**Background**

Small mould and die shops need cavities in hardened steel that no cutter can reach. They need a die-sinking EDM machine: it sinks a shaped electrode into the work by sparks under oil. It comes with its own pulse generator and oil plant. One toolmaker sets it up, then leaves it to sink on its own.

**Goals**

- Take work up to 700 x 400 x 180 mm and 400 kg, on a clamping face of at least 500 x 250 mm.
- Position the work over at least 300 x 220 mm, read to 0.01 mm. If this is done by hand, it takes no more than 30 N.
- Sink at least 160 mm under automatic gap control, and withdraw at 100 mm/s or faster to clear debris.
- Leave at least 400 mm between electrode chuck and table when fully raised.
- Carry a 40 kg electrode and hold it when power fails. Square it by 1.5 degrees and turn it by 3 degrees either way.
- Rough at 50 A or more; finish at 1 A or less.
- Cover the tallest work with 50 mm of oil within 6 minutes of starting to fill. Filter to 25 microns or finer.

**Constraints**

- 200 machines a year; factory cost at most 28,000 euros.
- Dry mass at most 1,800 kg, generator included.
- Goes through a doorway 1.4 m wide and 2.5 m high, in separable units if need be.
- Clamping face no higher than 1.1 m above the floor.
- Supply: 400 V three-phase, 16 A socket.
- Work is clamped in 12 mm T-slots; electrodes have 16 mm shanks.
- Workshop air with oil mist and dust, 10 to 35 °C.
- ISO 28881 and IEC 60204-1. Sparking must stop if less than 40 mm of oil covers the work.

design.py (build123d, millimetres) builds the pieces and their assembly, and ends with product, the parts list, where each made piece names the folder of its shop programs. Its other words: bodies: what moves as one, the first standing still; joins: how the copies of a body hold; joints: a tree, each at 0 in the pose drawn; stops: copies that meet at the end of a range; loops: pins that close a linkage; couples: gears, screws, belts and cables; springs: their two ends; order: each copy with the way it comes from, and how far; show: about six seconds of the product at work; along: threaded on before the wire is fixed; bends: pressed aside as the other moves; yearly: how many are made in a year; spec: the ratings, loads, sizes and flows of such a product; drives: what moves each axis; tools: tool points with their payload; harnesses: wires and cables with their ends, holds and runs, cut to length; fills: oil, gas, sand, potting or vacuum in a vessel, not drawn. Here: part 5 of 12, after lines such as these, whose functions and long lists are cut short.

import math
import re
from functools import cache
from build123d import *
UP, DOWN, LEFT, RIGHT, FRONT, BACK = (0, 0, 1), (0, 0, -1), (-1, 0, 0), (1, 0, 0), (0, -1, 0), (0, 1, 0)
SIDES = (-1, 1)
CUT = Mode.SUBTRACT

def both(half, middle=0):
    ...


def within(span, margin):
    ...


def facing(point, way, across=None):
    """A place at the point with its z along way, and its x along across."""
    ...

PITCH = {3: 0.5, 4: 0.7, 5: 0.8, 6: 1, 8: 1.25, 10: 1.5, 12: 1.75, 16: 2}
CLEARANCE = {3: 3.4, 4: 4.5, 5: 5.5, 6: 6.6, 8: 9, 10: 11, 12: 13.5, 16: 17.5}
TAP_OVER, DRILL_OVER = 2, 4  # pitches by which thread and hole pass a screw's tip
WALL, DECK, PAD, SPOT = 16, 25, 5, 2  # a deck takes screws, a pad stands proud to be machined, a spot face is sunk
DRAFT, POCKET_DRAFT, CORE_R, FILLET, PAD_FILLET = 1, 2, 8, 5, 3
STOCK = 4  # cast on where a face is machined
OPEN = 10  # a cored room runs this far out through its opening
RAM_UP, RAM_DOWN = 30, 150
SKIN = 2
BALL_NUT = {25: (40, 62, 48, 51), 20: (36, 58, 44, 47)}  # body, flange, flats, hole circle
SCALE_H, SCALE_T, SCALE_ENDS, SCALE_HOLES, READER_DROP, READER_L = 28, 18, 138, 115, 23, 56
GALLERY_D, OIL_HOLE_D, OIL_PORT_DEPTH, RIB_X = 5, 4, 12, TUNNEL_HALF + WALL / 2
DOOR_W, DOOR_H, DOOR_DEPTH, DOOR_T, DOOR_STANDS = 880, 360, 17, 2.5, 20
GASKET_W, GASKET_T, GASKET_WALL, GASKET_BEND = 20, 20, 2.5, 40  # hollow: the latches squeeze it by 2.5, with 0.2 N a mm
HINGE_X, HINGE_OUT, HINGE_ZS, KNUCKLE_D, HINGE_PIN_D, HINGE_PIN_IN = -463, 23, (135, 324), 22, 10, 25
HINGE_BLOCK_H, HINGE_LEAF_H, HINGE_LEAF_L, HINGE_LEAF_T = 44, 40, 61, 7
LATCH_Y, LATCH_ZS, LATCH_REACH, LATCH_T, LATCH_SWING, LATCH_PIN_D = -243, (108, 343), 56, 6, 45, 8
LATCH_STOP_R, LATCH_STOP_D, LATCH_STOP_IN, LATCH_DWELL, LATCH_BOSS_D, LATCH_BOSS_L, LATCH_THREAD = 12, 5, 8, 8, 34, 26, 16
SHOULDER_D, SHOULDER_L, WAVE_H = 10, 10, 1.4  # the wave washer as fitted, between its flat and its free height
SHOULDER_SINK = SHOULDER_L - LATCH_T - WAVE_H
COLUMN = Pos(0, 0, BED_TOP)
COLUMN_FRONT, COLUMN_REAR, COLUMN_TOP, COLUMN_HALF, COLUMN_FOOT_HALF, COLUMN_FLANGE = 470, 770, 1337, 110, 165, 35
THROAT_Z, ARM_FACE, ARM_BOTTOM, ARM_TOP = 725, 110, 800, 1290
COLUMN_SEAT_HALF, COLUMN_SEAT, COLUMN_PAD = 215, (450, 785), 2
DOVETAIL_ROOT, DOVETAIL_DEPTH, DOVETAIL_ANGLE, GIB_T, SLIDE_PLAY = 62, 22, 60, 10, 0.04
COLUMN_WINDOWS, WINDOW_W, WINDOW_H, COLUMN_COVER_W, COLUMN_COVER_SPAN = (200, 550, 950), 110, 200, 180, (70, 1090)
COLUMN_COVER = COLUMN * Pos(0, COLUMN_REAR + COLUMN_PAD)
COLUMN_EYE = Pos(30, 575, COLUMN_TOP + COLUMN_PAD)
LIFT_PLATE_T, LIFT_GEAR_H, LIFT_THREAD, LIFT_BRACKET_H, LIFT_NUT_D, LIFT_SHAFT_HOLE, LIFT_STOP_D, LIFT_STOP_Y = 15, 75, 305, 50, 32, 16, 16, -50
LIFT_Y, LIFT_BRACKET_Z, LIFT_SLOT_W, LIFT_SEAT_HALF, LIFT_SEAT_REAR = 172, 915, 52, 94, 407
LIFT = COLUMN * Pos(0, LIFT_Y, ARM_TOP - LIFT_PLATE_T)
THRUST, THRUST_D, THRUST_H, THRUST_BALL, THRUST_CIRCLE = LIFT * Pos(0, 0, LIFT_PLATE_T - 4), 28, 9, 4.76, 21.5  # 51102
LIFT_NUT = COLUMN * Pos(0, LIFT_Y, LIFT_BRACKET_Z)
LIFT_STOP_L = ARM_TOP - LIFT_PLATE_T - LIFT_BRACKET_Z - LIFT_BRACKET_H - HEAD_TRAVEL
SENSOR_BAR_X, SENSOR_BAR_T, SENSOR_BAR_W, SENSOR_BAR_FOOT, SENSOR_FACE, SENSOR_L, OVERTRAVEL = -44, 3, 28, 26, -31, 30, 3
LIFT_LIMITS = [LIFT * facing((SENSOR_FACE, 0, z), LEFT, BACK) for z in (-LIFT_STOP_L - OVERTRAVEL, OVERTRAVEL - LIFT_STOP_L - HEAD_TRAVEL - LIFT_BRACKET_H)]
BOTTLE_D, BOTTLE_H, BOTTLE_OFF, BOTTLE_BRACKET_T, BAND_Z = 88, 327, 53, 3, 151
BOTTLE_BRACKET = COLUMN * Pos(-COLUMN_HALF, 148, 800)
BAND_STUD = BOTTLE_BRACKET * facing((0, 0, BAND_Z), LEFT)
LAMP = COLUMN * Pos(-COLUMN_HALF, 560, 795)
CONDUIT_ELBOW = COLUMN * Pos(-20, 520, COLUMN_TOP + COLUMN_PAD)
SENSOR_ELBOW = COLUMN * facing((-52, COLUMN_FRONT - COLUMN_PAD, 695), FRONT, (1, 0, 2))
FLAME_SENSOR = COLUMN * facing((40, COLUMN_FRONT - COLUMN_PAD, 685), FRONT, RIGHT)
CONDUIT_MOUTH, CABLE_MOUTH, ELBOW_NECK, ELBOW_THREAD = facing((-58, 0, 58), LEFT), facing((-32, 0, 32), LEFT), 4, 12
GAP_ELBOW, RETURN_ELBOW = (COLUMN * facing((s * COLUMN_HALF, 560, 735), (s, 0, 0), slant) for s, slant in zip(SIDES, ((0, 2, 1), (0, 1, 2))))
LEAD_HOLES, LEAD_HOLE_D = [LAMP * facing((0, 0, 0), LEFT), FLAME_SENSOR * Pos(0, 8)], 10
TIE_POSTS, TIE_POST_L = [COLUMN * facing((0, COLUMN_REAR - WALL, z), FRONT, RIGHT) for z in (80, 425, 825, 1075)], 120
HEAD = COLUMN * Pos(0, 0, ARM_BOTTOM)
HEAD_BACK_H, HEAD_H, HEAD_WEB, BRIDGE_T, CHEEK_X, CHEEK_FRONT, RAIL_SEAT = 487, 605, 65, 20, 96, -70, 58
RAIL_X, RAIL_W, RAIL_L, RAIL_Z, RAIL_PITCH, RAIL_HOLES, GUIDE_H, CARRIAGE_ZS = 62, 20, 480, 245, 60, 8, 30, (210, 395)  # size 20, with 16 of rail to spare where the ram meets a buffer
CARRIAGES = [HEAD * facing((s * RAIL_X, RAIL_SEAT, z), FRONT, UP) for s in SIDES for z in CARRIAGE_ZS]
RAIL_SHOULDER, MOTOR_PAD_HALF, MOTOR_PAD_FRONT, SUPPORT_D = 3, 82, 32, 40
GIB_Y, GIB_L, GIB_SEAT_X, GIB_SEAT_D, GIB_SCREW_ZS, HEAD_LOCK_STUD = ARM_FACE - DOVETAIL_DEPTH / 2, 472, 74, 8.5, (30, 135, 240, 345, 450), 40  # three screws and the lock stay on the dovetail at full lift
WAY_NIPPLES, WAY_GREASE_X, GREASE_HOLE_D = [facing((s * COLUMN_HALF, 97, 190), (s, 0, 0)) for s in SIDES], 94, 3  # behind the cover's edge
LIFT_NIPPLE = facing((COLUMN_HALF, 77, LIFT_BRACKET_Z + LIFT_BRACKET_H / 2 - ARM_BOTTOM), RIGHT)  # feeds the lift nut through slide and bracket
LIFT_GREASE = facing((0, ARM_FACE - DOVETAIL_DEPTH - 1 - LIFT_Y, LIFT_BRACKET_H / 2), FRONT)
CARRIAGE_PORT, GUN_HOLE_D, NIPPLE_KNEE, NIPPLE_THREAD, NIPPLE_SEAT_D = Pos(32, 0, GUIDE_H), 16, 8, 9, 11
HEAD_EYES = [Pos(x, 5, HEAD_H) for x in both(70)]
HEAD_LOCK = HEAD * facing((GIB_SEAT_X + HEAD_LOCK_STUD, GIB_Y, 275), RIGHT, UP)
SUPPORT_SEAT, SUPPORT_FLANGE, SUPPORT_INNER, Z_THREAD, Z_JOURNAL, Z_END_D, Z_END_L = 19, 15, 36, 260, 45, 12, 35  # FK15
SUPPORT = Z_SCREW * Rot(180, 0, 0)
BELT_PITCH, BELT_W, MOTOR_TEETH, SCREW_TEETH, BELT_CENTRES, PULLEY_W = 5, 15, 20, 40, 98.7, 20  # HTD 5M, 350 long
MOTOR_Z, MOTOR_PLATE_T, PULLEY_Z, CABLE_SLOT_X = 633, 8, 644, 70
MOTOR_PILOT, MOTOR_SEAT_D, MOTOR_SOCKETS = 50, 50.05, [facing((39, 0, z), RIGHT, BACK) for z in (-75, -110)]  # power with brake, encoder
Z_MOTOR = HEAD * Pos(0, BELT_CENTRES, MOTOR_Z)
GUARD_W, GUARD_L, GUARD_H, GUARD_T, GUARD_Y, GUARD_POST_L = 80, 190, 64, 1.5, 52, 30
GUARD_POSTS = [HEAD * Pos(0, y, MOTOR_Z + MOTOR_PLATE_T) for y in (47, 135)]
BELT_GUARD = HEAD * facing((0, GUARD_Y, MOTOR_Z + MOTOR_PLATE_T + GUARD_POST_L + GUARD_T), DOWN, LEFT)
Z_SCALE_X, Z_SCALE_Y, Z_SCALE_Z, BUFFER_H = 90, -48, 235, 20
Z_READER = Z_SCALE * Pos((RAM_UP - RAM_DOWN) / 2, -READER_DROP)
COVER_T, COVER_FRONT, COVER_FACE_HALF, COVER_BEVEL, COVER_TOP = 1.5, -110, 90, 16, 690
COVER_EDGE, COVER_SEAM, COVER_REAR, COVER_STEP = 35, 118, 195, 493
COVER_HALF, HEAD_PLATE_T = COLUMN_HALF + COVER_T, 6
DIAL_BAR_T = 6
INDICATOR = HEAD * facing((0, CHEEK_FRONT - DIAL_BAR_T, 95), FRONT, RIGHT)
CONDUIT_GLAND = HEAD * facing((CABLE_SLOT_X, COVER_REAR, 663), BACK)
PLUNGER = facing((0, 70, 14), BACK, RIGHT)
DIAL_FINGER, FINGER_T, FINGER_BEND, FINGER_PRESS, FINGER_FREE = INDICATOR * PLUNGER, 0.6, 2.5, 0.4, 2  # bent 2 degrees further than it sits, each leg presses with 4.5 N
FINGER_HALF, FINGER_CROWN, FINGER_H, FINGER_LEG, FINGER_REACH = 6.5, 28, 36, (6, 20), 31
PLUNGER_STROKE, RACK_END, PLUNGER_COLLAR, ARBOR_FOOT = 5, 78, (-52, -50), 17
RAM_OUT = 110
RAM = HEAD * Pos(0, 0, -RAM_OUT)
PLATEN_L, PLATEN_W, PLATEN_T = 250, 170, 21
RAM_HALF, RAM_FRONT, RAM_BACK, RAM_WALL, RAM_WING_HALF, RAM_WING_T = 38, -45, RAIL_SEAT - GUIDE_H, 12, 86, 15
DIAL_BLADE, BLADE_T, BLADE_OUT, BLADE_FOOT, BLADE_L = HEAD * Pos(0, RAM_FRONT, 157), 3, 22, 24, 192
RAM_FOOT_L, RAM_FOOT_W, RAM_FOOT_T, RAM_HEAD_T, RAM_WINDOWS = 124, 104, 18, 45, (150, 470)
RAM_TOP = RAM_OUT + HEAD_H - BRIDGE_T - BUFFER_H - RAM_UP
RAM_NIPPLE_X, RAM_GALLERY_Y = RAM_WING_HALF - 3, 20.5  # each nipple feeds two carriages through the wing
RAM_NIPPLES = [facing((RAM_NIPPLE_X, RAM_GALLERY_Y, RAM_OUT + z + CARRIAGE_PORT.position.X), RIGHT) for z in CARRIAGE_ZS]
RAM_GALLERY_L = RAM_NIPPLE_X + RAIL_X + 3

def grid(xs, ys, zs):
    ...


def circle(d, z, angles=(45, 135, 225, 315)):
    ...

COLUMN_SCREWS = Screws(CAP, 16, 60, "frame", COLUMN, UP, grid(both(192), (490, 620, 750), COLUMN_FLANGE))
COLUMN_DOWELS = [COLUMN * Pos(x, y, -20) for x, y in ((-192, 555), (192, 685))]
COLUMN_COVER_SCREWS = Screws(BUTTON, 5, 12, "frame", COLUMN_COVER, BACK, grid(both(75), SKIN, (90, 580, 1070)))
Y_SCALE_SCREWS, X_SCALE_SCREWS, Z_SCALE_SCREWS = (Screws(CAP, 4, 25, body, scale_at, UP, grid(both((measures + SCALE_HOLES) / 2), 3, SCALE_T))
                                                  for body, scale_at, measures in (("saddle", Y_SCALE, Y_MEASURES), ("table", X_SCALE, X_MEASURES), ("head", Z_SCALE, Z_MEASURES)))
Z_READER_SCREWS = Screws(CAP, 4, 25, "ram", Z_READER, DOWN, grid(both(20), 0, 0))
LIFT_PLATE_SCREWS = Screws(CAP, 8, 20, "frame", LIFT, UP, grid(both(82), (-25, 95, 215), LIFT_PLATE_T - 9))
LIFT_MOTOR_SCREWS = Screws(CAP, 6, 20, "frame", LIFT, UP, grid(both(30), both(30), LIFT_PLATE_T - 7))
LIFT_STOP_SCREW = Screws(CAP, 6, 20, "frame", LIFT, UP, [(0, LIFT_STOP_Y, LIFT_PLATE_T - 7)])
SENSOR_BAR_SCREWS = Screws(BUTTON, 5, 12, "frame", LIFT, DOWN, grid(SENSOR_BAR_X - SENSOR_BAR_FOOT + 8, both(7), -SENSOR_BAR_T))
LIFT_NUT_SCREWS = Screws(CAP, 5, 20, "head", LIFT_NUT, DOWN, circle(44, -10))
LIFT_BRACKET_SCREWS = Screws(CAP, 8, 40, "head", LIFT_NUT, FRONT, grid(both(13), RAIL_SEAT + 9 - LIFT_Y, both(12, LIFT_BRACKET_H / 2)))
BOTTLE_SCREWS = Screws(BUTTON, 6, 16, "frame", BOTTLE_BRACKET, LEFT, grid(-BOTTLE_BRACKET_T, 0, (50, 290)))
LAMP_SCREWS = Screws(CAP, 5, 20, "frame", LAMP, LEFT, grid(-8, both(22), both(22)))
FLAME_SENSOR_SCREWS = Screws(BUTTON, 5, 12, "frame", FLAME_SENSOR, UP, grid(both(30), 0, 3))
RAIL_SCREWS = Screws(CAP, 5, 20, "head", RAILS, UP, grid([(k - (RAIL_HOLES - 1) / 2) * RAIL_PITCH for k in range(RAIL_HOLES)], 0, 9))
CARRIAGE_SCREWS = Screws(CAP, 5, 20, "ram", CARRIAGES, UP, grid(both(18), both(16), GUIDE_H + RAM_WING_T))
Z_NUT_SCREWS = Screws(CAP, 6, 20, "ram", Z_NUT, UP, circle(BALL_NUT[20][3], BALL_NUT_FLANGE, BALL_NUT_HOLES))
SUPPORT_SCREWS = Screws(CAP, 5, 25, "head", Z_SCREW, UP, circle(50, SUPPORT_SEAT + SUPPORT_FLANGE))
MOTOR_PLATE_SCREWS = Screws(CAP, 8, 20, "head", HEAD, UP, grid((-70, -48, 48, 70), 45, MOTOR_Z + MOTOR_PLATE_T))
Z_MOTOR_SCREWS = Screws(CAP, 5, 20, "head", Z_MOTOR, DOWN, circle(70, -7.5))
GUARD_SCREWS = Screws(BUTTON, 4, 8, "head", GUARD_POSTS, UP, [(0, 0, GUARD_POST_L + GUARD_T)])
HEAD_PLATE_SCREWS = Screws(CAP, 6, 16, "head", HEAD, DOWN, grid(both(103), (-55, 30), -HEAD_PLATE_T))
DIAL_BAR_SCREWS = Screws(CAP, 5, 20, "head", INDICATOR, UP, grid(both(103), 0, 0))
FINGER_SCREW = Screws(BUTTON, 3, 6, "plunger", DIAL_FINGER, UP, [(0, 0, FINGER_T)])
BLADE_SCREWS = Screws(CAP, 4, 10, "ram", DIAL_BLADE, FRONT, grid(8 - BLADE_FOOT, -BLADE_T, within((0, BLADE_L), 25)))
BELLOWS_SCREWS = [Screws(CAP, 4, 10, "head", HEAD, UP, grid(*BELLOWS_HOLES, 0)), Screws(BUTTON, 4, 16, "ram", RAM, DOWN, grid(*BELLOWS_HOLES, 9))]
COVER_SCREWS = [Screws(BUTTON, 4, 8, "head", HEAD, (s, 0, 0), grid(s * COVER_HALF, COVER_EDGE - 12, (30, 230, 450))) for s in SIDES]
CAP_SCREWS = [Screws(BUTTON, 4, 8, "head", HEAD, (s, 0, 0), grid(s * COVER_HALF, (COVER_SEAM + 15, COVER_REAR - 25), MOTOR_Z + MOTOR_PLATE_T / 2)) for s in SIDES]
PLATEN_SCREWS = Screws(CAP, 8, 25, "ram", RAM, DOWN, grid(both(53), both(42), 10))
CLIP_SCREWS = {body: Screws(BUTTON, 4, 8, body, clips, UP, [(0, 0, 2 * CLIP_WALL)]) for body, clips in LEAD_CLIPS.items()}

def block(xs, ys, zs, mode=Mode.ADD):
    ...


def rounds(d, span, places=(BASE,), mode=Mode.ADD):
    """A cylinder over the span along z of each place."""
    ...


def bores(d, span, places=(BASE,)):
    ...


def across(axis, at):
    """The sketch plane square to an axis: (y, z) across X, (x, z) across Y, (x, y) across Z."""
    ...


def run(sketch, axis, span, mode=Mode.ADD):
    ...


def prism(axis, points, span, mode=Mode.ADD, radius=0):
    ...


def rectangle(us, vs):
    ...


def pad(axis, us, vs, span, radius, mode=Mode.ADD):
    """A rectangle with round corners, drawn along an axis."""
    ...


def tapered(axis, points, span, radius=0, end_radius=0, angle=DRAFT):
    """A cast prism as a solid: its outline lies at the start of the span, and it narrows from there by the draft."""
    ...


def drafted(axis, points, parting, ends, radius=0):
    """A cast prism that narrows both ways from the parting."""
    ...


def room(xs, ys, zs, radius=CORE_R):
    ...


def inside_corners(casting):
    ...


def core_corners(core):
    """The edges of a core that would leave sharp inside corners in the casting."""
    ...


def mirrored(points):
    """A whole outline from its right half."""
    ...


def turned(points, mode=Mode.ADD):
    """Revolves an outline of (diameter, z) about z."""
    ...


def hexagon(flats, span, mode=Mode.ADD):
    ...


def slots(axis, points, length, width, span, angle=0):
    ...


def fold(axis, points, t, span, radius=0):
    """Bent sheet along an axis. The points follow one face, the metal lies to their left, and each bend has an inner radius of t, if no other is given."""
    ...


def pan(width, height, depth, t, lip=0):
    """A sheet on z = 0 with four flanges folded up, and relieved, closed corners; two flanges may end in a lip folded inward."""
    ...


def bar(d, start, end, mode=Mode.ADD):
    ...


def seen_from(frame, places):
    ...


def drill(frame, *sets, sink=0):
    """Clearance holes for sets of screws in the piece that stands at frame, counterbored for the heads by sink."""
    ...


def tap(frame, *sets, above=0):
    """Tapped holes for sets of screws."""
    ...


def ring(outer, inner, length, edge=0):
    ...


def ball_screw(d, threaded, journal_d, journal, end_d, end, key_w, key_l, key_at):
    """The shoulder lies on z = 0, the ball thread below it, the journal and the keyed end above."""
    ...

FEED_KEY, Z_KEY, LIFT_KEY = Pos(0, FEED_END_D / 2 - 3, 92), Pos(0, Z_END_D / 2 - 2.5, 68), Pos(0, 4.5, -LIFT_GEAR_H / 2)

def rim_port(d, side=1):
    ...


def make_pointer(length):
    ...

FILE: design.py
def make_door_gasket():
    """One length of hollow D section: down a jamb, along the sill and up the other jamb."""
    top = DOOR_H / 2 - 2 * DOOR_T
    side, sill = DOOR_W / 2 - 2 * DOOR_T - GASKET_W / 2, GASKET_W / 2 - top
    crown = GASKET_T - GASKET_W / 2
    with BuildPart() as gasket:
        with BuildLine():
            FilletPolyline((-side, top), (-side, sill), (side, sill), (side, top), radius=GASKET_BEND)
        with BuildSketch(across("Y", top)):
            for wall, mode in ((0, Mode.ADD), (GASKET_WALL, CUT)):
                with Locations((-side, crown)):
                    Circle(GASKET_W / 2 - wall, mode=mode)
                    Rectangle(GASKET_W - 2 * wall, crown - wall, align=(Align.CENTER, Align.MAX), mode=mode)
        sweep()
    return gasket.part


def make_hinge_block():
    with BuildPart() as lug:
        rounds(KNUCKLE_D, (-HINGE_BLOCK_H, 0))
        block(both(KNUCKLE_D / 2), (0, HINGE_OUT), (-HINGE_BLOCK_H, 0))
        bores(HINGE_PIN_D, (-HINGE_PIN_IN - 1, 0))
    return lug.part


def make_hinge_pin():
    seat, journal, top = HINGE_PIN_D + 0.04, HINGE_PIN_D - 0.1, HINGE_LEAF_H - 5
    with BuildPart() as pin:
        turned([(0, -HINGE_PIN_IN), (9, -HINGE_PIN_IN), (seat, 2 - HINGE_PIN_IN), (seat, -1), (journal, 0), (journal, top - 2), (8, top), (0, top)])
    return pin.part


def make_hinge_leaf():
    face = HINGE_OUT - DOOR_STANDS
    with BuildPart() as leaf:
        rounds(KNUCKLE_D, (0, HINGE_LEAF_H))
        block((0, HINGE_LEAF_L), (face - HINGE_LEAF_T, face), (0, HINGE_LEAF_H))
        fillet(inside_corners(leaf.part), 8.5)
        bores(HINGE_PIN_D, (0, HINGE_LEAF_H))
    return leaf.part


def make_latch_boss():
    with BuildPart() as boss:
        add(Pos(0, 0, -LATCH_BOSS_L) * ring(LATCH_BOSS_D, 0, LATCH_BOSS_L, 0.5))
        bores(8, (-LATCH_THREAD - TAP_OVER * PITCH[8], 0))
        bores(SHOULDER_D, (-SHOULDER_SINK, 0))  # the pivot's shoulder seats here
        bores(LATCH_STOP_D, (-LATCH_STOP_IN - 1, 0), [(LATCH_STOP_R, 0)])
    return boss.part


def make_door_latch():
    """A hook whose ramp draws the door's pin into a slot round the pivot; a pin in the short slot ends its swing."""
    with BuildPart() as latch:
        with BuildSketch() as outline:
            Polygon((-72, -28), (-40, -28), (-20, -19), (20, -19), (40, -9), (115, -9), (115, 9), (40, 9), (20, 19), (-40, 28), (-72, 28), align=None)
            fillet(outline.vertices(), 6)
            SlotArc(Edge.make_circle(LATCH_REACH, start_angle=180 - LATCH_DWELL, end_angle=180 + LATCH_SWING), LATCH_PIN_D + 0.2, mode=CUT)
            with Locations(Rot(0, 0, LATCH_DWELL) * Pos(-LATCH_REACH, 0)):
                Rectangle(LATCH_PIN_D + 0.2, 40, align=(Align.CENTER, Align.MAX), mode=CUT)  # ramp
            SlotArc(Edge.make_circle(LATCH_STOP_R, start_angle=0, end_angle=LATCH_SWING), 5.2, mode=CUT)
            Circle(5.1, mode=CUT)
        extrude(amount=LATCH_T)
    return latch.part


def make_latch_pin():
    return ring(LATCH_PIN_D, 0, 15, 0.5)


def make_shoulder_screw():
    with BuildPart() as screw:
        turned([(0, -13), (8, -13), (8, 0), (SHOULDER_D - 0.03, 0), (SHOULDER_D - 0.03, SHOULDER_L), (16, SHOULDER_L), (16, SHOULDER_L + 7), (0, SHOULDER_L + 7)])
        hexagon(5, (SHOULDER_L + 3, SHOULDER_L + 7), CUT)
    return screw.part


# ---------------------------------------------------------------- column and head lift
def dovetail_x(y, off=0):
    """Half the width of the column's dovetail at y."""
    return DOVETAIL_ROOT + (ARM_FACE - y) / math.tan(math.radians(DOVETAIL_ANGLE)) + off


ARM_NOSE = ARM_FACE - DOVETAIL_DEPTH - PAD - 1
DOVETAIL = mirrored([(dovetail_x(ARM_FACE - DOVETAIL_DEPTH + 2), ARM_FACE - DOVETAIL_DEPTH), (dovetail_x(ARM_FACE - DOVETAIL_DEPTH + 2), ARM_FACE - DOVETAIL_DEPTH + 2), (DOVETAIL_ROOT, ARM_FACE),
                     (COLUMN_HALF + 1, ARM_FACE), (COLUMN_HALF + 1, ARM_NOSE - 1)])  # what is milled away round it
COLUMN_PADS = (  # spans in x, y and z: for the sensors, the cover, and the conduit and eye
    (both(85), (COLUMN_FRONT - COLUMN_PAD, COLUMN_FRONT + PAD), (662, 708)),
    (both(COLUMN_COVER_W / 2 + 2), (COLUMN_REAR - PAD, COLUMN_REAR + COLUMN_PAD), (COLUMN_COVER_SPAN[0] - 4, COLUMN_COVER_SPAN[1] + 4)),
    (both(55), (495, 605), (COLUMN_TOP - PAD, COLUMN_TOP + COLUMN_PAD)),
)
LIFT_OPENING = (both(72), (ARM_FACE + WALL + 2, LIFT_SEAT_REAR - 20))


def column_body():
    """The column's outside as cast; it lies on its side and parts down its middle."""
    nose, knee = ARM_NOSE, (COLUMN_HALF, THROAT_Z - 30)
    profile = [(COLUMN_FRONT, -DECK), (COLUMN_REAR, -DECK), (COLUMN_REAR, 1210), (630, COLUMN_TOP), (COLUMN_FRONT, COLUMN_TOP), (200, ARM_TOP), (nose, ARM_TOP), (nose, ARM_BOTTOM + PAD), (COLUMN_FRONT, THROAT_Z)]
    with BuildPart() as column:
        with BuildSketch(across("Y", 0)) as front:
            Polygon((0, 0), (COLUMN_FOOT_HALF + 3, 0), knee, (COLUMN_HALF, COLUMN_TOP + OPEN), (0, COLUMN_TOP + OPEN), align=None)
            fillet(front.vertices().sort_by_distance(knee)[0], 200)
        run(front, "Y", (0, COLUMN_REAR + OPEN))
        add(tapered("X", profile, (0, COLUMN_FOOT_HALF + PAD), 15), mode=Mode.INTERSECT)
        fillet([e for e in column.edges() if e.bounding_box().min.X > COLUMN_HALF - 1 and (e.center().Z > THROAT_Z or e.bounding_box().size.Z > 1)], 10)
        add(tapered("X", rectangle(COLUMN_SEAT, (-PAD - 3, COLUMN_FLANGE + 6)), (0, COLUMN_SEAT_HALF)))
        fillet(inside_corners(column.part), FILLET)
        for xs, ys, zs in COLUMN_PADS:
            add(tapered("X", rectangle(*[(a - PAD, b + PAD) if b - a < WALL else (a, b) for a, b in (ys, zs)]), (0, xs[1])))
        fillet(inside_corners(column.part), PAD_FILLET)
        mirror(about=Plane.YZ)
    return column.part


def column_room():
    inner, seat = COLUMN_HALF - WALL, ARM_TOP - LIFT_PLATE_T
    front, rear, face, step = COLUMN_FRONT + WALL, COLUMN_REAR - WALL, LIFT_OPENING[1][0], LIFT_SEAT_REAR + WALL
    with BuildPart() as hollow:
        prism("X", [(front, -OPEN), (rear, -OPEN), (rear, 1202), (623, COLUMN_TOP - WALL), (front, COLUMN_TOP - WALL), (step, COLUMN_TOP - DECK), (step, seat - DECK),
                    (face, seat - DECK), (face, ARM_BOTTOM + 12), (front, THROAT_Z + 13)], both(COLUMN_FOOT_HALF), radius=CORE_R + 2)
        prism("Y", mirrored([(COLUMN_FOOT_HALF - 12, -OPEN), (inner, THROAT_Z - 30), (inner, COLUMN_TOP)]), (0, COLUMN_REAR), Mode.INTERSECT)
        fillet([e for e in hollow.edges() if abs(e.center().X) > inner - 1 and abs(e.center().Z - THROAT_Z + 30) > 1], CORE_R)
        for z in (370, THROAT_Z - 55):  # ring ribs
            with BuildSketch(across("Z", z)) as rib:
                with Locations((0, (front + rear) / 2)):
                    Rectangle(2 * COLUMN_FOOT_HALF, rear - front)
                    RectangleRounded(130, 190, 30, mode=CUT)
            run(rib, "Z", (z, z + 12), CUT)
        fillet(core_corners(hollow.part).filter_by_position(Axis.Z, 0, THROAT_Z), FILLET)
        pad("Z", *LIFT_OPENING, (seat - 2 * DECK, seat + PAD), 10)
        for z in COLUMN_WINDOWS:
            pad("Y", both(WINDOW_W / 2), both(WINDOW_H / 2, z), (rear, COLUMN_REAR + OPEN), 30)
    return hollow.part


def make_column():
    tip = ARM_FACE - DOVETAIL_DEPTH
    with BuildPart() as column:
        add(column_body())
        block(both(COLUMN_SEAT_HALF), (0, COLUMN_SEAT[1]), (0, COLUMN_TOP + COLUMN_PAD), Mode.INTERSECT)
        for (_, ys, zs), beyond in zip(COLUMN_PADS, (-OPEN, OPEN)):
            block(both(COLUMN_HALF), (ys[beyond > 0], ys[beyond > 0] + beyond), (zs[0] - PAD_FILLET, zs[1] + PAD_FILLET), CUT)
        prism("Z", DOVETAIL, (THROAT_Z, COLUMN_TOP), CUT)
        add(column_room(), mode=CUT)
        pad("Z", both(LIFT_SEAT_HALF), (ARM_FACE - 1, LIFT_SEAT_REAR), (ARM_TOP - LIFT_PLATE_T, COLUMN_TOP), 10, CUT)  # seat of the lift plate
        block(both(LIFT_SLOT_W / 2), (tip, LIFT_OPENING[1][0]), (LIFT_BRACKET_Z, ARM_TOP), CUT)  # the lift bracket stops on the slot's floor
        bores(25, (-DECK, 0), seen_from(COLUMN, [CONDUIT_ELBOW]))
        bores(16, (-DECK, 0), [*seen_from(COLUMN, [GAP_ELBOW, SENSOR_ELBOW, RETURN_ELBOW]), COLUMN_EYE])
        bores(LEAD_HOLE_D, (-DECK, 0), seen_from(COLUMN, LEAD_HOLES))
        bores(6, (-DECK, 0), seen_from(COLUMN, TIE_POSTS))
        bores(10, (0, 60), seen_from(COLUMN, COLUMN_DOWELS))
        drill(COLUMN, COLUMN_SCREWS, sink=2 * PAD)
        tap(COLUMN, COLUMN_COVER_SCREWS, LIFT_PLATE_SCREWS, BOTTLE_SCREWS, LAMP_SCREWS, FLAME_SENSOR_SCREWS)
        bores(6, (-DECK, 0), seen_from(COLUMN, [BAND_STUD]))
    return column.part


def make_column_cover():
    with BuildPart() as cover:
        pad("Y", both(COLUMN_COVER_W / 2), COLUMN_COVER_SPAN, (0, SKIN), 8)
        drill(COLUMN_COVER, COLUMN_COVER_SCREWS)
    return cover.part


def lift_plate_blank():
    with BuildPart() as plate:
        pad("Z", both(LIFT_SEAT_HALF - 1), (ARM_FACE + 2 - LIFT_Y, LIFT_SEAT_REAR - 2 - LIFT_Y), (0, LIFT_PLATE_T), 10)
    return plate.part


def make_lift_plate():
    with BuildPart() as plate:
        add(lift_plate_blank())
        bores(LIFT_SHAFT_HOLE, (0, LIFT_PLATE_T))
        bores(THRUST_D, (0, THRUST_H), seen_from(LIFT, [THRUST]))  # seat of the 51102 thrust bearing
        drill(LIFT, LIFT_PLATE_SCREWS, LIFT_MOTOR_SCREWS, LIFT_STOP_SCREW, sink=10)
        bores(5, (-DECK, 0), seen_from(LIFT, SENSOR_BAR_SCREWS.places))
    return plate.part


def make_sensor_bar():
    """Hangs beside the lift screw; its two sensors see the lift bracket just before it meets its stops."""
    with BuildPart() as strip:
        fold("Y", [(SENSOR_BAR_X, (LIFT.inverse() * LIFT_LIMITS[1]).position.Z - 14), (SENSOR_BAR_X, 0), (SENSOR_BAR_X - SENSOR_BAR_FOOT, 0)], SENSOR_BAR_T, both(SENSOR_BAR_W / 2))
        bores(8.5, (0, SENSOR_L), seen_from(LIFT, LIFT_LIMITS))
        drill(LIFT, SENSOR_BAR_SCREWS)
    return strip.part


def make_sensor_nut():
    with BuildPart() as nut:
        hexagon(13, (0, 4))
        bores(8, (0, 4))
    return nut.part


def make_lift_stop():
    with BuildPart() as stop:
        add(Pos(0, 0, -LIFT_STOP_L) * ring(LIFT_STOP_D, 0, LIFT_STOP_L, 0.5))
        tap(LIFT * Pos(0, LIFT_STOP_Y), LIFT_STOP_SCREW)
    return stop.part


def make_lift_motor():
    with BuildPart() as motor:
        pad("Z", (-40, 62), both(40), (-LIFT_GEAR_H, 0), 8)
        rounds(80, (40, 205), [facing((25, 0, -43), BACK)])
        pad("Z", both(22, 25), (130, 180), (-108, -70), 4)  # terminal box
        bores(25.1, (-LIFT_GEAR_H, 0))
        bores(43, (-50.1, -35.9))
        tap(LIFT, LIFT_MOTOR_SCREWS)
    return motor.part


def make_lift_motor_hub():
    with BuildPart() as hub:
        turned([(15, -LIFT_GEAR_H), (25, -LIFT_GEAR_H), (25, -50), (42, -50), (42, -36), (25, -36), (25, -1), (15, -1)])  # with the worm wheel
        block(both(2.5), (0, 9.8), (-LIFT_GEAR_H, 0), CUT)
    return hub.part


def make_lift_screw():
    """Tr20 x 4, which locks itself."""
    with BuildPart() as screw:
        turned([(0, -LIFT_GEAR_H - LIFT_THREAD), (20, -LIFT_GEAR_H - LIFT_THREAD), (20, -LIFT_GEAR_H), (15, -LIFT_GEAR_H), (15, 30), (0, 30)])
        slots("Y", [(0, LIFT_KEY.position.Z)], 32, 5, (LIFT_KEY.position.Y, 10), 90)
    return screw.part


def make_lift_nut():
    with BuildPart() as nut:
        turned([(20.2, -10), (55, -10), (55, 0), (LIFT_NUT_D, 0), (LIFT_NUT_D, 34), (20.2, 34)])
        bores(OIL_HOLE_D, (LIFT_GREASE.position.Y, 0), [LIFT_GREASE])
        drill(LIFT_NUT, LIFT_NUT_SCREWS)
    return nut.part

def make_lift_bracket():
    with BuildPart() as bracket:
        prism("Z", mirrored([(24, ARM_FACE - DOVETAIL_DEPTH - 1 - LIFT_Y), (24, -38), (30, -30), (30, 28)]), (0, LIFT_BRACKET_H))
        fillet(inside_corners(bracket.part), 11)
        bores(LIFT_NUT_D, (0, LIFT_BRACKET_H))
        bores(GALLERY_D + 1, (LIFT_GREASE.position.Y, 0), [LIFT_GREASE])
        tap(LIFT_NUT, LIFT_NUT_SCREWS, LIFT_BRACKET_SCREWS)
    return bracket.part


def make_bottle_bracket():
    with BuildPart() as bracket:
        fold("Y", [(-BOTTLE_OFF - 25, 0), (0, 0), (0, BOTTLE_H + 7), (-26, BOTTLE_H + 7)], BOTTLE_BRACKET_T, both(32))
        slots("Z", [(-BOTTLE_OFF - 20, 0)], 71, 31, (0, BOTTLE_BRACKET_T))  # fork under the bottle's shoulder
        bores(CLEARANCE[6], both(5), [facing((0, 0, BAND_Z), LEFT)])
        drill(BOTTLE_BRACKET, BOTTLE_SCREWS)
    return bracket.part


def make_extinguisher():
    """It hangs neck down, with its shoulder on z = 0."""
    with BuildPart() as bottle:
        turned([(0, -14), (30, -14), (30, 0), (46, 0), (BOTTLE_D, 22), (BOTTLE_D, BOTTLE_H), (0, BOTTLE_H)])
        rims = bottle.edges().filter_by(GeomType.CIRCLE).group_by(SortBy.RADIUS)[-1].sort_by(Axis.Z)
        fillet(rims[0], 35)
        fillet(bottle.edges().filter_by(GeomType.CIRCLE).sort_by(Axis.Z)[-1], 6)
    return bottle.part


def make_sprinkler_valve():
    with BuildPart() as valve:
        turned([(0, -96), (28, -96), (28, -94), (6, -93), (6, -68), (16, -64), (16, -50), (25, -46), (25, -14), (0, -14)])
        rounds(24, (10, 24), [facing((0, 0, -32), FRONT)])  # its gauge
    return valve.part


def make_bottle_band():
    with BuildPart() as band:
        add(ring(BOTTLE_D + 1.6, BOTTLE_D, 12))
        block((BOTTLE_D / 2 + 0.2, BOTTLE_OFF - BOTTLE_BRACKET_T), both(6), (0, 12))
        bar(6, (BOTTLE_OFF - BOTTLE_BRACKET_T, 0, 6), (BOTTLE_OFF + 10, 0, 6))
        with Locations(Rot(0, 0, 215)):
            block((BOTTLE_D / 2 + 0.2, BOTTLE_D / 2 + 8), both(6), (0, 12))  # buckle
    return band.part


LAMP_ELBOW, LAMP_WRIST = Vector(-80, -180, 84), Vector(-88, -180, 202)


def make_lamp_arm():
    with BuildPart() as arm:
        pad("X", both(30), both(30), (-8, 0), 6)
        bar(22, (-8, 0, 0), (-42, 0, 0))
        bar(12, (-32, 0, 0), LAMP_ELBOW + Vector(22, 0, 0))
        for knuckle in (LAMP_ELBOW, LAMP_WRIST):
            bar(16, knuckle - Vector(13, 0, 0), knuckle + Vector(30, 0, 0))
        for x in both(7):
            bar(9, LAMP_ELBOW + Vector(x, 0, 0), LAMP_WRIST + Vector(x, 0, 0))
        drill(LAMP, LAMP_SCREWS)
    return arm.part


def make_lamp_head():
    with BuildPart() as head:
        turned([(0, -25), (30, -25), (44, -15), (44, 60), (56, 75), (56, 115), (50, 115), (50, 108), (0, 108)])
        bar(14, (0, 0, 0), (-27, 0, 0))
    return head.part


def make_flame_sensor():
    with BuildPart() as sensor:
        pad("Z", both(37), both(16), (0, 3), 4)
        pad("Z", both(22), both(16), (3, 26), 4)
        turned([(0, 26), (20, 26), (20, 34), (15, 34), (15, 30), (0, 30)])  # hood of its window
        drill(FLAME_SENSOR, FLAME_SENSOR_SCREWS)
    return sensor.part


def make_elbow(d, bore, grip, mouth):
    """A swept right-angle fitting with its thread under z = 0."""
    bend = mouth.position.Z - ELBOW_NECK
    with BuildPart() as elbow:
        with BuildSketch(across("Z", ELBOW_NECK)) as tube:
            Circle(d / 2 + 1)
            Circle(bore / 2, mode=CUT)
        revolve(tube.sketch, Axis((-bend, 0, ELBOW_NECK), FRONT), 90)
        rounds(d, (-ELBOW_THREAD, 0))
        hexagon(d + 8, (0, ELBOW_NECK))
        rounds(d + 6, (-ELBOW_NECK, 0), [mouth])
        bores(bore, (-ELBOW_THREAD, ELBOW_NECK))
        bores(grip, (-ELBOW_NECK, 0), [mouth])
    return elbow.part


# ---------------------------------------------------------------- head
GROOVE_FLOOR, HEAD_BACK = ARM_FACE - DOVETAIL_DEPTH - 1, ARM_FACE - SLIDE_PLAY
DOVETAIL_GROOVE = [(-dovetail_x(GROOVE_FLOOR, SLIDE_PLAY), GROOVE_FLOOR), (dovetail_x(GROOVE_FLOOR, GIB_T + 0.5), GROOVE_FLOOR), (dovetail_x(ARM_FACE, GIB_T + 0.5), ARM_FACE), (-dovetail_x(ARM_FACE, SLIDE_PLAY), ARM_FACE)]
RAIL_SEATS = ((-RAIL_X - RAIL_W / 2, 14 - RAIL_X), (RAIL_X - 14, RAIL_X + 14))  # rail bed 20; the left rail lies against its shoulder
Z_SCALE_PADS = [both(12, place.position.Z) for place in seen_from(HEAD, Z_SCALE_SCREWS.places)]
RAIL_SEAT_SPAN = (-DECK, RAIL_Z + RAIL_L / 2 + 12)
GIB_HOLES = [facing((COLUMN_HALF, GIB_Y, z), RIGHT) for z in (*GIB_SCREW_ZS, (HEAD.inverse() * HEAD_LOCK).position.Z)]
GREASE_HOLES = [  # mouth and depth: onto the dovetail's two flats, and into the lift bracket
    *[(facing((s * WAY_GREASE_X, HEAD_BACK, nipple.position.Z), BACK), HEAD_BACK - nipple.position.Y) for s, nipple in zip(SIDES, WAY_NIPPLES)],
    (facing((0, GROOVE_FLOOR, LIFT_NIPPLE.position.Z), BACK), GROOVE_FLOOR - LIFT_NIPPLE.position.Y),
]
HEAD_GALLERIES = [*[(nipple, COLUMN_HALF - WAY_GREASE_X + 3) for nipple in WAY_NIPPLES], (LIFT_NIPPLE, COLUMN_HALF + 3)]
Z_NUT_NIPPLE = Pos(0, 0, RAM_TOP) * rim_port(20)
GUN_HOLES = [  # with the ram run down, a grease gun reaches its three nipples through the right cheek
    facing((COLUMN_HALF, y, nipple.position.Z - RAM_OUT - RAM_DOWN), RIGHT)
    for nipple, y in zip((*RAM_NIPPLES, Z_NUT_NIPPLE), (RAM_GALLERY_Y, RAM_GALLERY_Y, (Z_NUT_NIPPLE * Pos(0, 0, NIPPLE_KNEE)).position.Y))
]


def head_slide_room():
    with BuildPart() as hollow:
        add(room(both(CHEEK_X), (CHEEK_FRONT - 2 * OPEN, RAIL_SEAT - RAIL_SHOULDER), (-2 * OPEN, HEAD_H - BRIDGE_T), FILLET))
        for zs in Z_SCALE_PADS:
            pad("X", (CHEEK_FRONT - 3 * OPEN, Z_SCALE_Y + 12), zs, (Z_SCALE_X - 3, CHEEK_X), FILLET, CUT)
        split(bisect_by=across("Y", CHEEK_FRONT - OPEN), keep=Keep.BOTTOM)
        fillet(core_corners(hollow.part).filter_by(lambda edge: edge.center().X > CHEEK_X - 1 and edge.center().Y > CHEEK_FRONT), FILLET)
    return hollow.part


def make_head_slide():
    with BuildPart() as slide:
        prism("X", [(CHEEK_FRONT, 0), (HEAD_BACK, 0), (HEAD_BACK, HEAD_BACK_H), (HEAD_WEB, HEAD_BACK_H), (HEAD_WEB, HEAD_H), (CHEEK_FRONT, HEAD_H)], both(COLUMN_HALF))
        block(both(MOTOR_PAD_HALF), (MOTOR_PAD_FRONT, HEAD_WEB), (HEAD_H, MOTOR_Z))
        add(head_slide_room(), mode=CUT)
        prism("Z", DOVETAIL_GROOVE, (0, HEAD_BACK_H), CUT)
        for xs in RAIL_SEATS:
            pad("Y", xs, RAIL_SEAT_SPAN, (0, RAIL_SEAT), 10, CUT)
        block((0, Z_SCALE_X), (CHEEK_FRONT, 0), (0, HEAD_BACK_H), CUT)  # the scale's pads
        bores(SUPPORT_D, (HEAD_H - BRIDGE_T, HEAD_H))  # FK 15 mount
        bores(5, (-BRIDGE_T, 0), seen_from(HEAD, BUFFERS[2:]))
        bores(10, (-BRIDGE_T, 0), HEAD_EYES)  # M10 for lifting eyes
        bores(10, (0, 25), seen_from(HEAD, Z_READER_SCREWS.places))  # a key reaches the reading head
        bores(8, (GIB_SEAT_X - COLUMN_HALF, 0), GIB_HOLES)
        for nipple, depth in HEAD_GALLERIES:
            bores(6, (-NIPPLE_THREAD, 0), [nipple])
            bores(GALLERY_D, (-depth, 0), [nipple])
        for mouth, depth in GREASE_HOLES:
            bores(GREASE_HOLE_D, (-depth, 0), [mouth])
        bores(GUN_HOLE_D, (CHEEK_X - COLUMN_HALF, 0), GUN_HOLES)
        drill(HEAD, LIFT_BRACKET_SCREWS, sink=WALL)
        bores(4, (-SCALE_T - BRIDGE_T, 0), seen_from(HEAD, Z_SCALE_SCREWS.places))
        tap(HEAD, RAIL_SCREWS, SUPPORT_SCREWS, MOTOR_PLATE_SCREWS, HEAD_PLATE_SCREWS, DIAL_BAR_SCREWS, CLIP_SCREWS["head"], *COVER_SCREWS)
    return slide.part


def make_grease_nipple():
    with BuildPart() as nipple:
        turned([(0, -5.5), (6, -5.5), (6, 3), (4.5, 4.5), (4.5, 6.5), (6.5, 7.5), (6.5, 8.5), (4, 10.5), (0, 10.5)])
        hexagon(7, (0, 3))
        bores(2, (-5.5, 9))
    return nipple.part


def make_angled_nipple():
    """Its head turns from the nut's port toward the right cheek."""
    head = Z_NUT_NIPPLE.inverse() * facing((Z_NUT_NIPPLE * Pos(0, 0, NIPPLE_KNEE)).position, RIGHT)
    with BuildPart() as nipple:
        rounds(6, (-5.5, NIPPLE_KNEE))
        hexagon(8, (0, 4))
        with Locations(head):
            Sphere(4)
        rounds(4.5, (0, 10), [head])
        rounds(6.5, (7, 8.5), [head])
        bores(2, (-5.5, NIPPLE_KNEE))
    return nipple.part


def make_blanking_plug():
    with BuildPart() as plug:
        turned([(0, -8), (GUN_HOLE_D - 1, -8), (GUN_HOLE_D + 0.3, -6), (GUN_HOLE_D + 0.3, 0), (GUN_HOLE_D + 4, 0), (GUN_HOLE_D + 3, 1.5), (0, 1.5)])
    return plug.part


BUFFERS = [*[HEAD * Pos(x, RAM_BACK - 10) for x in both(RAIL_X)], *[HEAD * facing((x, RAM_FRONT + 11, HEAD_H - BRIDGE_T), DOWN) for x in both(25)]]


GIB = HEAD * Pos(dovetail_x(GIB_Y, SLIDE_PLAY), GIB_Y) * Rot(0, 0, 90 - DOVETAIL_ANGLE) * facing((0, 0, 0), RIGHT, UP)
GIB_HALF, GIB_THICK, GIB_LEAN = 12, GIB_T * math.sin(math.radians(DOVETAIL_ANGLE)), GIB_T * math.cos(math.radians(DOVETAIL_ANGLE))
GIB_SEATS = seen_from(GIB, [HEAD * place * Pos(0, 0, GIB_SEAT_X - COLUMN_HALF) for place in GIB_HOLES])


def make_gib():
    """It runs on its face at z = 0."""
    with BuildPart() as gib:
        prism("X", [(-GIB_HALF, 0), (GIB_HALF, 0), (GIB_HALF + GIB_LEAN, GIB_THICK), (GIB_LEAN - GIB_HALF, GIB_THICK)], (0, GIB_L))
        bores(GIB_SEAT_D, (0, WALL), GIB_SEATS)
    return gib.part


def rail_section(length, play, mode):
    w, waist, h = 10 + play, 7.3 + play, 17.5
    prism("X", mirrored([(w, -play), (w, 8), (waist, 10), (waist, 12), (w, 14), (w, h - 1 + play), (w - 1, h + play)]), both(length / 2), mode)


def make_rail():
    with BuildPart() as rail:
        rail_section(RAIL_L, 0, Mode.ADD)
        with Locations((0, 0, 17.5)), GridLocations(RAIL_PITCH, 1, RAIL_HOLES, 1):
            CounterBoreHole(3, 4.75, 8.5)
    return rail.part


def make_carriage():
    with BuildPart() as carriage:
        block(both(25.25), both(22), (4.6, GUIDE_H))
        block(both(38.75), both(21.3), (4.6, GUIDE_H - 1.3))
        rail_section(80, 0.15, CUT)
        bores(5, (GUIDE_H - 6, GUIDE_H), grid(both(18), both(16), 0))
        rounds(8, (-2, 0), [CARRIAGE_PORT])  # sealed top port in the end cap
        bores(GREASE_HOLE_D, (-GUIDE_H / 2, 0), [CARRIAGE_PORT])
    return carriage.part


RAM_PARTING, RAM_WING_Z = RAM_BACK - SPOT, RAM_OUT + BUFFER_H + RAM_DOWN  # the wing's lower edge lands on the buffers
READER_SEAT = (RAM.inverse() * Z_READER * Pos(0, 0, SCALE_T)).position


def ram_body():
    """The ram's outside as cast; it parts at the back of its box."""
    box = rectangle(both(RAM_HALF), (PLATEN_T, RAM_TOP + PAD))
    with BuildPart() as ram:
        add(tapered("Y", box, (RAM_PARTING, RAM_FRONT)))
        fillet(ram.edges().group_by(Axis.Y)[0].sort_by(SortBy.LENGTH)[-2:], FILLET)
        add(tapered("Y", box, (RAM_PARTING, RAM_BACK - 1)))
        drafted("Y", rectangle(both(RAM_FOOT_L / 2), (PLATEN_T - PAD, PLATEN_T + RAM_FOOT_T + 1)), RAM_PARTING, both(RAM_FOOT_W / 2))
        drafted("Y", rectangle(both(RAM_WING_HALF), (RAM_WING_Z, RAM_TOP + PAD)), RAM_PARTING, (RAM_BACK - RAM_WING_T - SPOT, RAM_BACK + STOCK))
        add(tapered("Y", rectangle((0, READER_SEAT.X + PAD), both(READER_L / 2 + 2, READER_SEAT.Z)), (RAM_PARTING, READER_SEAT.Y - 7), FILLET))
        fillet(inside_corners(ram.part), PAD_FILLET)
    return ram.part


def ram_room():
    with BuildPart() as hollow:
        add(room(both(RAM_HALF - RAM_WALL), (RAM_FRONT + RAM_WALL, RAM_PARTING - RAM_WALL), (PLATEN_T + RAM_FOOT_T, RAM_TOP - RAM_HEAD_T)))
        for z in RAM_WINDOWS:
            pad("Y", both(16), both(50, z), (0, RAM_BACK + OPEN), 12)
    return hollow.part


def make_ram():
    with BuildPart() as ram:
        add(ram_body())
        add(ram_room(), mode=CUT)
        block(both(RAM_WING_HALF), both(RAM_FOOT_W), (PLATEN_T, RAM_TOP), Mode.INTERSECT)
        block(both(RAM_WING_HALF), (RAM_BACK, RAM_FOOT_W), (RAM_WING_Z - PAD, RAM_TOP), CUT)
        block((READER_SEAT.X, RAM_WING_HALF), (RAM_FRONT, READER_SEAT.Y + 12), both(READER_L, READER_SEAT.Z), CUT)
        bores(BALL_NUT[20][0], (RAM_TOP - RAM_HEAD_T - OPEN, RAM_TOP))  # nut housing 20
        bores(NIPPLE_SEAT_D, (0, PAD), RAM_NIPPLES)
        bores(6, (-NIPPLE_THREAD, 0), RAM_NIPPLES)
        bores(GALLERY_D, (-RAM_GALLERY_L, 0), RAM_NIPPLES)
        bores(GREASE_HOLE_D, (0, RAM_BACK - RAM_GALLERY_Y), seen_from(RAM, [carriage * CARRIAGE_PORT for carriage in CARRIAGES]))
        drill(RAM, CARRIAGE_SCREWS, sink=PAD)
        tap(RAM, Z_NUT_SCREWS, PLATEN_SCREWS, Z_READER_SCREWS, CLIP_SCREWS["ram"], BLADE_SCREWS)
    return ram.part


def make_z_screw():
    return ball_screw(20, Z_THREAD, 15, Z_JOURNAL, Z_END_D, Z_END_L, 4, 16, Z_KEY)


def make_screw_support():
    with BuildPart() as housing:
        rounds(63, (-SUPPORT_SEAT, -SUPPORT_SEAT - SUPPORT_FLANGE))
        block(both(26), both(26), (0, -SUPPORT_INNER), Mode.INTERSECT)
        rounds(40, (-2, -SUPPORT_SEAT))
        bores(24.1, (0, -SUPPORT_INNER))
        drill(SUPPORT, SUPPORT_SCREWS)
    return housing.part


def make_screw_support_inner_ring():
    with BuildPart() as inner:
        turned([(15, 0), (24, 0), (24, -SUPPORT_INNER), (15, -SUPPORT_INNER)])
    return inner.part


def motor_socket():
    with BuildPart() as socket:
        block(both(9), both(5.5), (-9, 0))
        prism("X", [(-6, -3), (6, -3), (5.5, -1), (-5.5, -1)], both(3))  # barbs for the plug's latches
    return socket.part


def make_servo_motor():
    socket = motor_socket()
    with BuildPart() as motor:
        block(both(30), both(30), (-119, 0))
        chamfer(motor.edges().filter_by(Axis.Z), 3.5)
        block(both(28), both(28), (-136, -119))  # encoder cover
        bores(11, (-136, -7.5), circle(70, 0))
        with PolarLocations(43, 4, 45):
            block(both(8), both(5.5), (-136, -7.5), CUT)
        rounds(MOTOR_PILOT, (0, 3))
        with Locations(*MOTOR_SOCKETS):
            add(socket)
        bores(14.2, (-108, 3))
        drill(Z_MOTOR, Z_MOTOR_SCREWS)
    return motor.part


def make_servo_shaft():
    with BuildPart() as shaft:
        rounds(14, (-102, 30))
        block(both(2.5), (0, 9), (10, 28))  # key
    return shaft.part


MOTOR_PLUG_MOUTH = facing((16, 0, 8), RIGHT)


def make_motor_plug():
    with BuildPart() as plug:
        pad("Z", both(11), both(7.5), (-5, 15), 2)
        rounds(11, (-5, 0), [MOTOR_PLUG_MOUTH])
        block(both(9), both(5.5), (-5, 0), CUT)
        block(both(3.2), both(8), (-3, -0.5), CUT)
        for s in SIDES:  # a slit frees each latch
            prism("Z", [(x, s * y) for x, y in ((-6, 8), (-6, 5), (6, 5), (6, 8), (5, 8), (5, 5.5), (-5, 5.5), (-5, 8))], (-5, 10), CUT)
    return plug.part


def make_motor_plate():
    with BuildPart() as plate:
        pad("Z", both(COLUMN_HALF), (31 - BELT_CENTRES, COVER_REAR - 15 - BELT_CENTRES), (0, MOTOR_PLATE_T), 4)
        bores(MOTOR_SEAT_D, (0, MOTOR_PLATE_T))
        slots("Z", [(p.position.X, p.position.Y) for p in seen_from(Z_MOTOR, MOTOR_PLATE_SCREWS.places)], 13, CLEARANCE[8], (0, MOTOR_PLATE_T), 90)  # to tension the belt
        slots("Z", [(CABLE_SLOT_X, 35)], 70, 36, (0, MOTOR_PLATE_T), 90)  # cables pass here
        bores(4, (-MOTOR_PLATE_T, 0), seen_from(Z_MOTOR, GUARD_POSTS))
        tap(Z_MOTOR, Z_MOTOR_SCREWS, *CAP_SCREWS)
    return plate.part


def pulley_d(teeth):
    return BELT_PITCH * teeth / math.pi - 1.14


def make_pulley(teeth, bore, key_w, screw_way):
    d = pulley_d(teeth)
    with BuildPart() as pulley:
        turned([(bore, 0), (d + 6, 0), (d + 6, 1.5), (d, 1.5), (d, PULLEY_W - 1.5), (d + 6, PULLEY_W - 1.5), (d + 6, PULLEY_W), (bore, PULLEY_W)])
        bores(3, (1.5, PULLEY_W - 1.5), circle(d - 1.2, 0, [360 * k / teeth for k in range(teeth)]))
        block(both(key_w / 2), (0, bore / 2 + key_w / 2 - 0.2), (0, PULLEY_W), CUT)
        bores(4, (0, d), [facing((0, 0, PULLEY_W / 2), screw_way)])
    return pulley.part


def make_belt():
    large, small = pulley_d(SCREW_TEETH) / 2, pulley_d(MOTOR_TEETH) / 2
    sine = (large - small) / BELT_CENTRES
    cosine = math.sqrt(1 - sine**2)
    with BuildPart() as belt:
        for back, mode in ((1.7, Mode.ADD), (0, CUT)):
            rounds(2 * (large + back), (0, BELT_W), mode=mode)
            prism("Z", mirrored([((large + back) * cosine, (large + back) * sine), ((small + back) * cosine, BELT_CENTRES + (small + back) * sine)]), (0, BELT_W), mode)
            rounds(2 * (small + back), (0, BELT_W), [(0, BELT_CENTRES)], mode)
    return belt.part


def make_belt_guard():
    """A hood over both pulleys: it steps up from the bridge of the head onto the motor plate."""
    with BuildPart() as guard:
        pan(GUARD_W, GUARD_L, GUARD_H, GUARD_T)
        block(both(GUARD_W), (MOTOR_PAD_FRONT - 4 - GUARD_Y, GUARD_L), (GUARD_POST_L, GUARD_H), CUT)
        drill(BELT_GUARD, GUARD_SCREWS)
    return guard.part


def make_buffer():
    with BuildPart() as buffer:
        turned([(0, -6), (5, -6), (5, 0), (15, 0), (15, BUFFER_H), (0, BUFFER_H)])
    return buffer.part


def cover_outline(rear, inset=0):
    half, face, front = COVER_HALF - inset, COVER_FACE_HALF - inset / 2, COVER_FRONT + inset
    return [(-half, rear), (-half, front + COVER_BEVEL), (-face, front), (face, front), (half, front + COVER_BEVEL), (half, rear)]


def make_head_plate():
    """Closes the head from below, and takes the bellows and the lower buffers."""
    with BuildPart() as plate:
        prism("Z", cover_outline(ARM_FACE - DOVETAIL_DEPTH - 3, COVER_T + 0.5), (-HEAD_PLATE_T, 0))
        pad("Z", both(RAM_HALF + 3), (RAM_FRONT - 3, ARM_FACE), (-HEAD_PLATE_T, 0), 5, CUT)
        bores(5, (-HEAD_PLATE_T, 0), seen_from(HEAD, BUFFERS[:2]))
        drill(HEAD, HEAD_PLATE_SCREWS, BELLOWS_SCREWS[0])
    return plate.part


def make_head_cover():
    with BuildPart() as cover:
        fold("Z", cover_outline(COVER_SEAM), COVER_T, (-3, COVER_TOP - COVER_T))
        block(both(COVER_HALF), (COVER_EDGE, COVER_SEAM), (-3, COVER_STEP), CUT)
        bores(56, (0, 50), seen_from(HEAD, [INDICATOR]))
        bores(GUN_HOLE_D, (0, COVER_T), GUN_HOLES)
        drill(HEAD, *COVER_SCREWS)
    return cover.part


def make_head_cover_top():
    with BuildPart() as top:
        prism("Z", cover_outline(COVER_REAR), (0, COVER_T), radius=2 * COVER_T)
    return top.part


def make_motor_cover():
    with BuildPart() as cover:
        fold("Z", mirrored([(COVER_HALF, COVER_SEAM + 2), (COVER_HALF, COVER_REAR)]), COVER_T, (COVER_STEP, COVER_TOP - COVER_T - 0.5))
        bores(25.5, both(3), seen_from(HEAD, [CONDUIT_GLAND]))
        drill(HEAD, *CAP_SCREWS)
    return cover.part


def make_dial_bar():
    with BuildPart() as strap:
        block(both(COLUMN_HALF - 1), both(15), (-DIAL_BAR_T, 0))
        bores(6, (-DIAL_BAR_T, 0))
        drill(INDICATOR, DIAL_BAR_SCREWS)
    return strap.part


def make_indicator_case():
    with BuildPart() as case:
        turned([(0, -DIAL_BAR_T), (6, -DIAL_BAR_T), (6, 0), (52, 0), (52, 26), (55, 26), (55, 36), (50, 36), (50, 31), (0, 31)])
        bar(8, (0, 0, 14), (0, 48, 14))  # stem
        bores(5.05, (-RACK_END - PLUNGER_STROKE, 0), [PLUNGER])
        bores(2.05, (ARBOR_FOOT, 31))
        bores(4.05, (ARBOR_FOOT, ARBOR_FOOT + 3))
        bores(8.05, within(PLUNGER_COLLAR, -PLUNGER_STROKE / 2), [PLUNGER])
    return case.part


def make_indicator_plunger():
    low, high = PLUNGER_COLLAR
    with BuildPart() as plunger:
        turned([(0, -RACK_END), (5, -RACK_END), (5, low), (8, low), (8, high), (5, high), (5, 0), (0, 0)])
        tap(DIAL_FINGER, FINGER_SCREW)
    return plunger.part


def make_indicator_pointer():
    """With its arbor and pinion."""
    with BuildPart() as pointer:
        add(Pos(0, 0, 32.1) * make_pointer(20))
        turned([(0, ARBOR_FOOT), (4, ARBOR_FOOT), (4, ARBOR_FOOT + 2.95), (2, ARBOR_FOOT + 2.95), (2, 32), (0, 32)])
    return pointer.part


def make_dial_finger():
    """Its two legs pinch the ram's blade, so no side force reaches the plunger. They drag with 1.8 N against 0.9 of spring, weight and guide, and slip at the ends of the stroke."""
    crown, tail = BLADE_T / 2 + FINGER_T - FINGER_PRESS, -FINGER_LEG[0]
    with BuildPart() as finger:
        fold("Y", mirrored([(-crown - 3, FINGER_H), (-crown, FINGER_CROWN), (-FINGER_HALF, 0)]), FINGER_T, (tail, FINGER_REACH), FINGER_BEND)
        block(both(FINGER_HALF), (tail, FINGER_LEG[0]), (6, 2 * FINGER_H), CUT)  # the key reaches the screw
        block(both(FINGER_HALF), (FINGER_LEG[1], FINGER_REACH), (0, FINGER_CROWN / 2), CUT)  # the blade passes
        drill(DIAL_FINGER, FINGER_SCREW)
    return finger.part
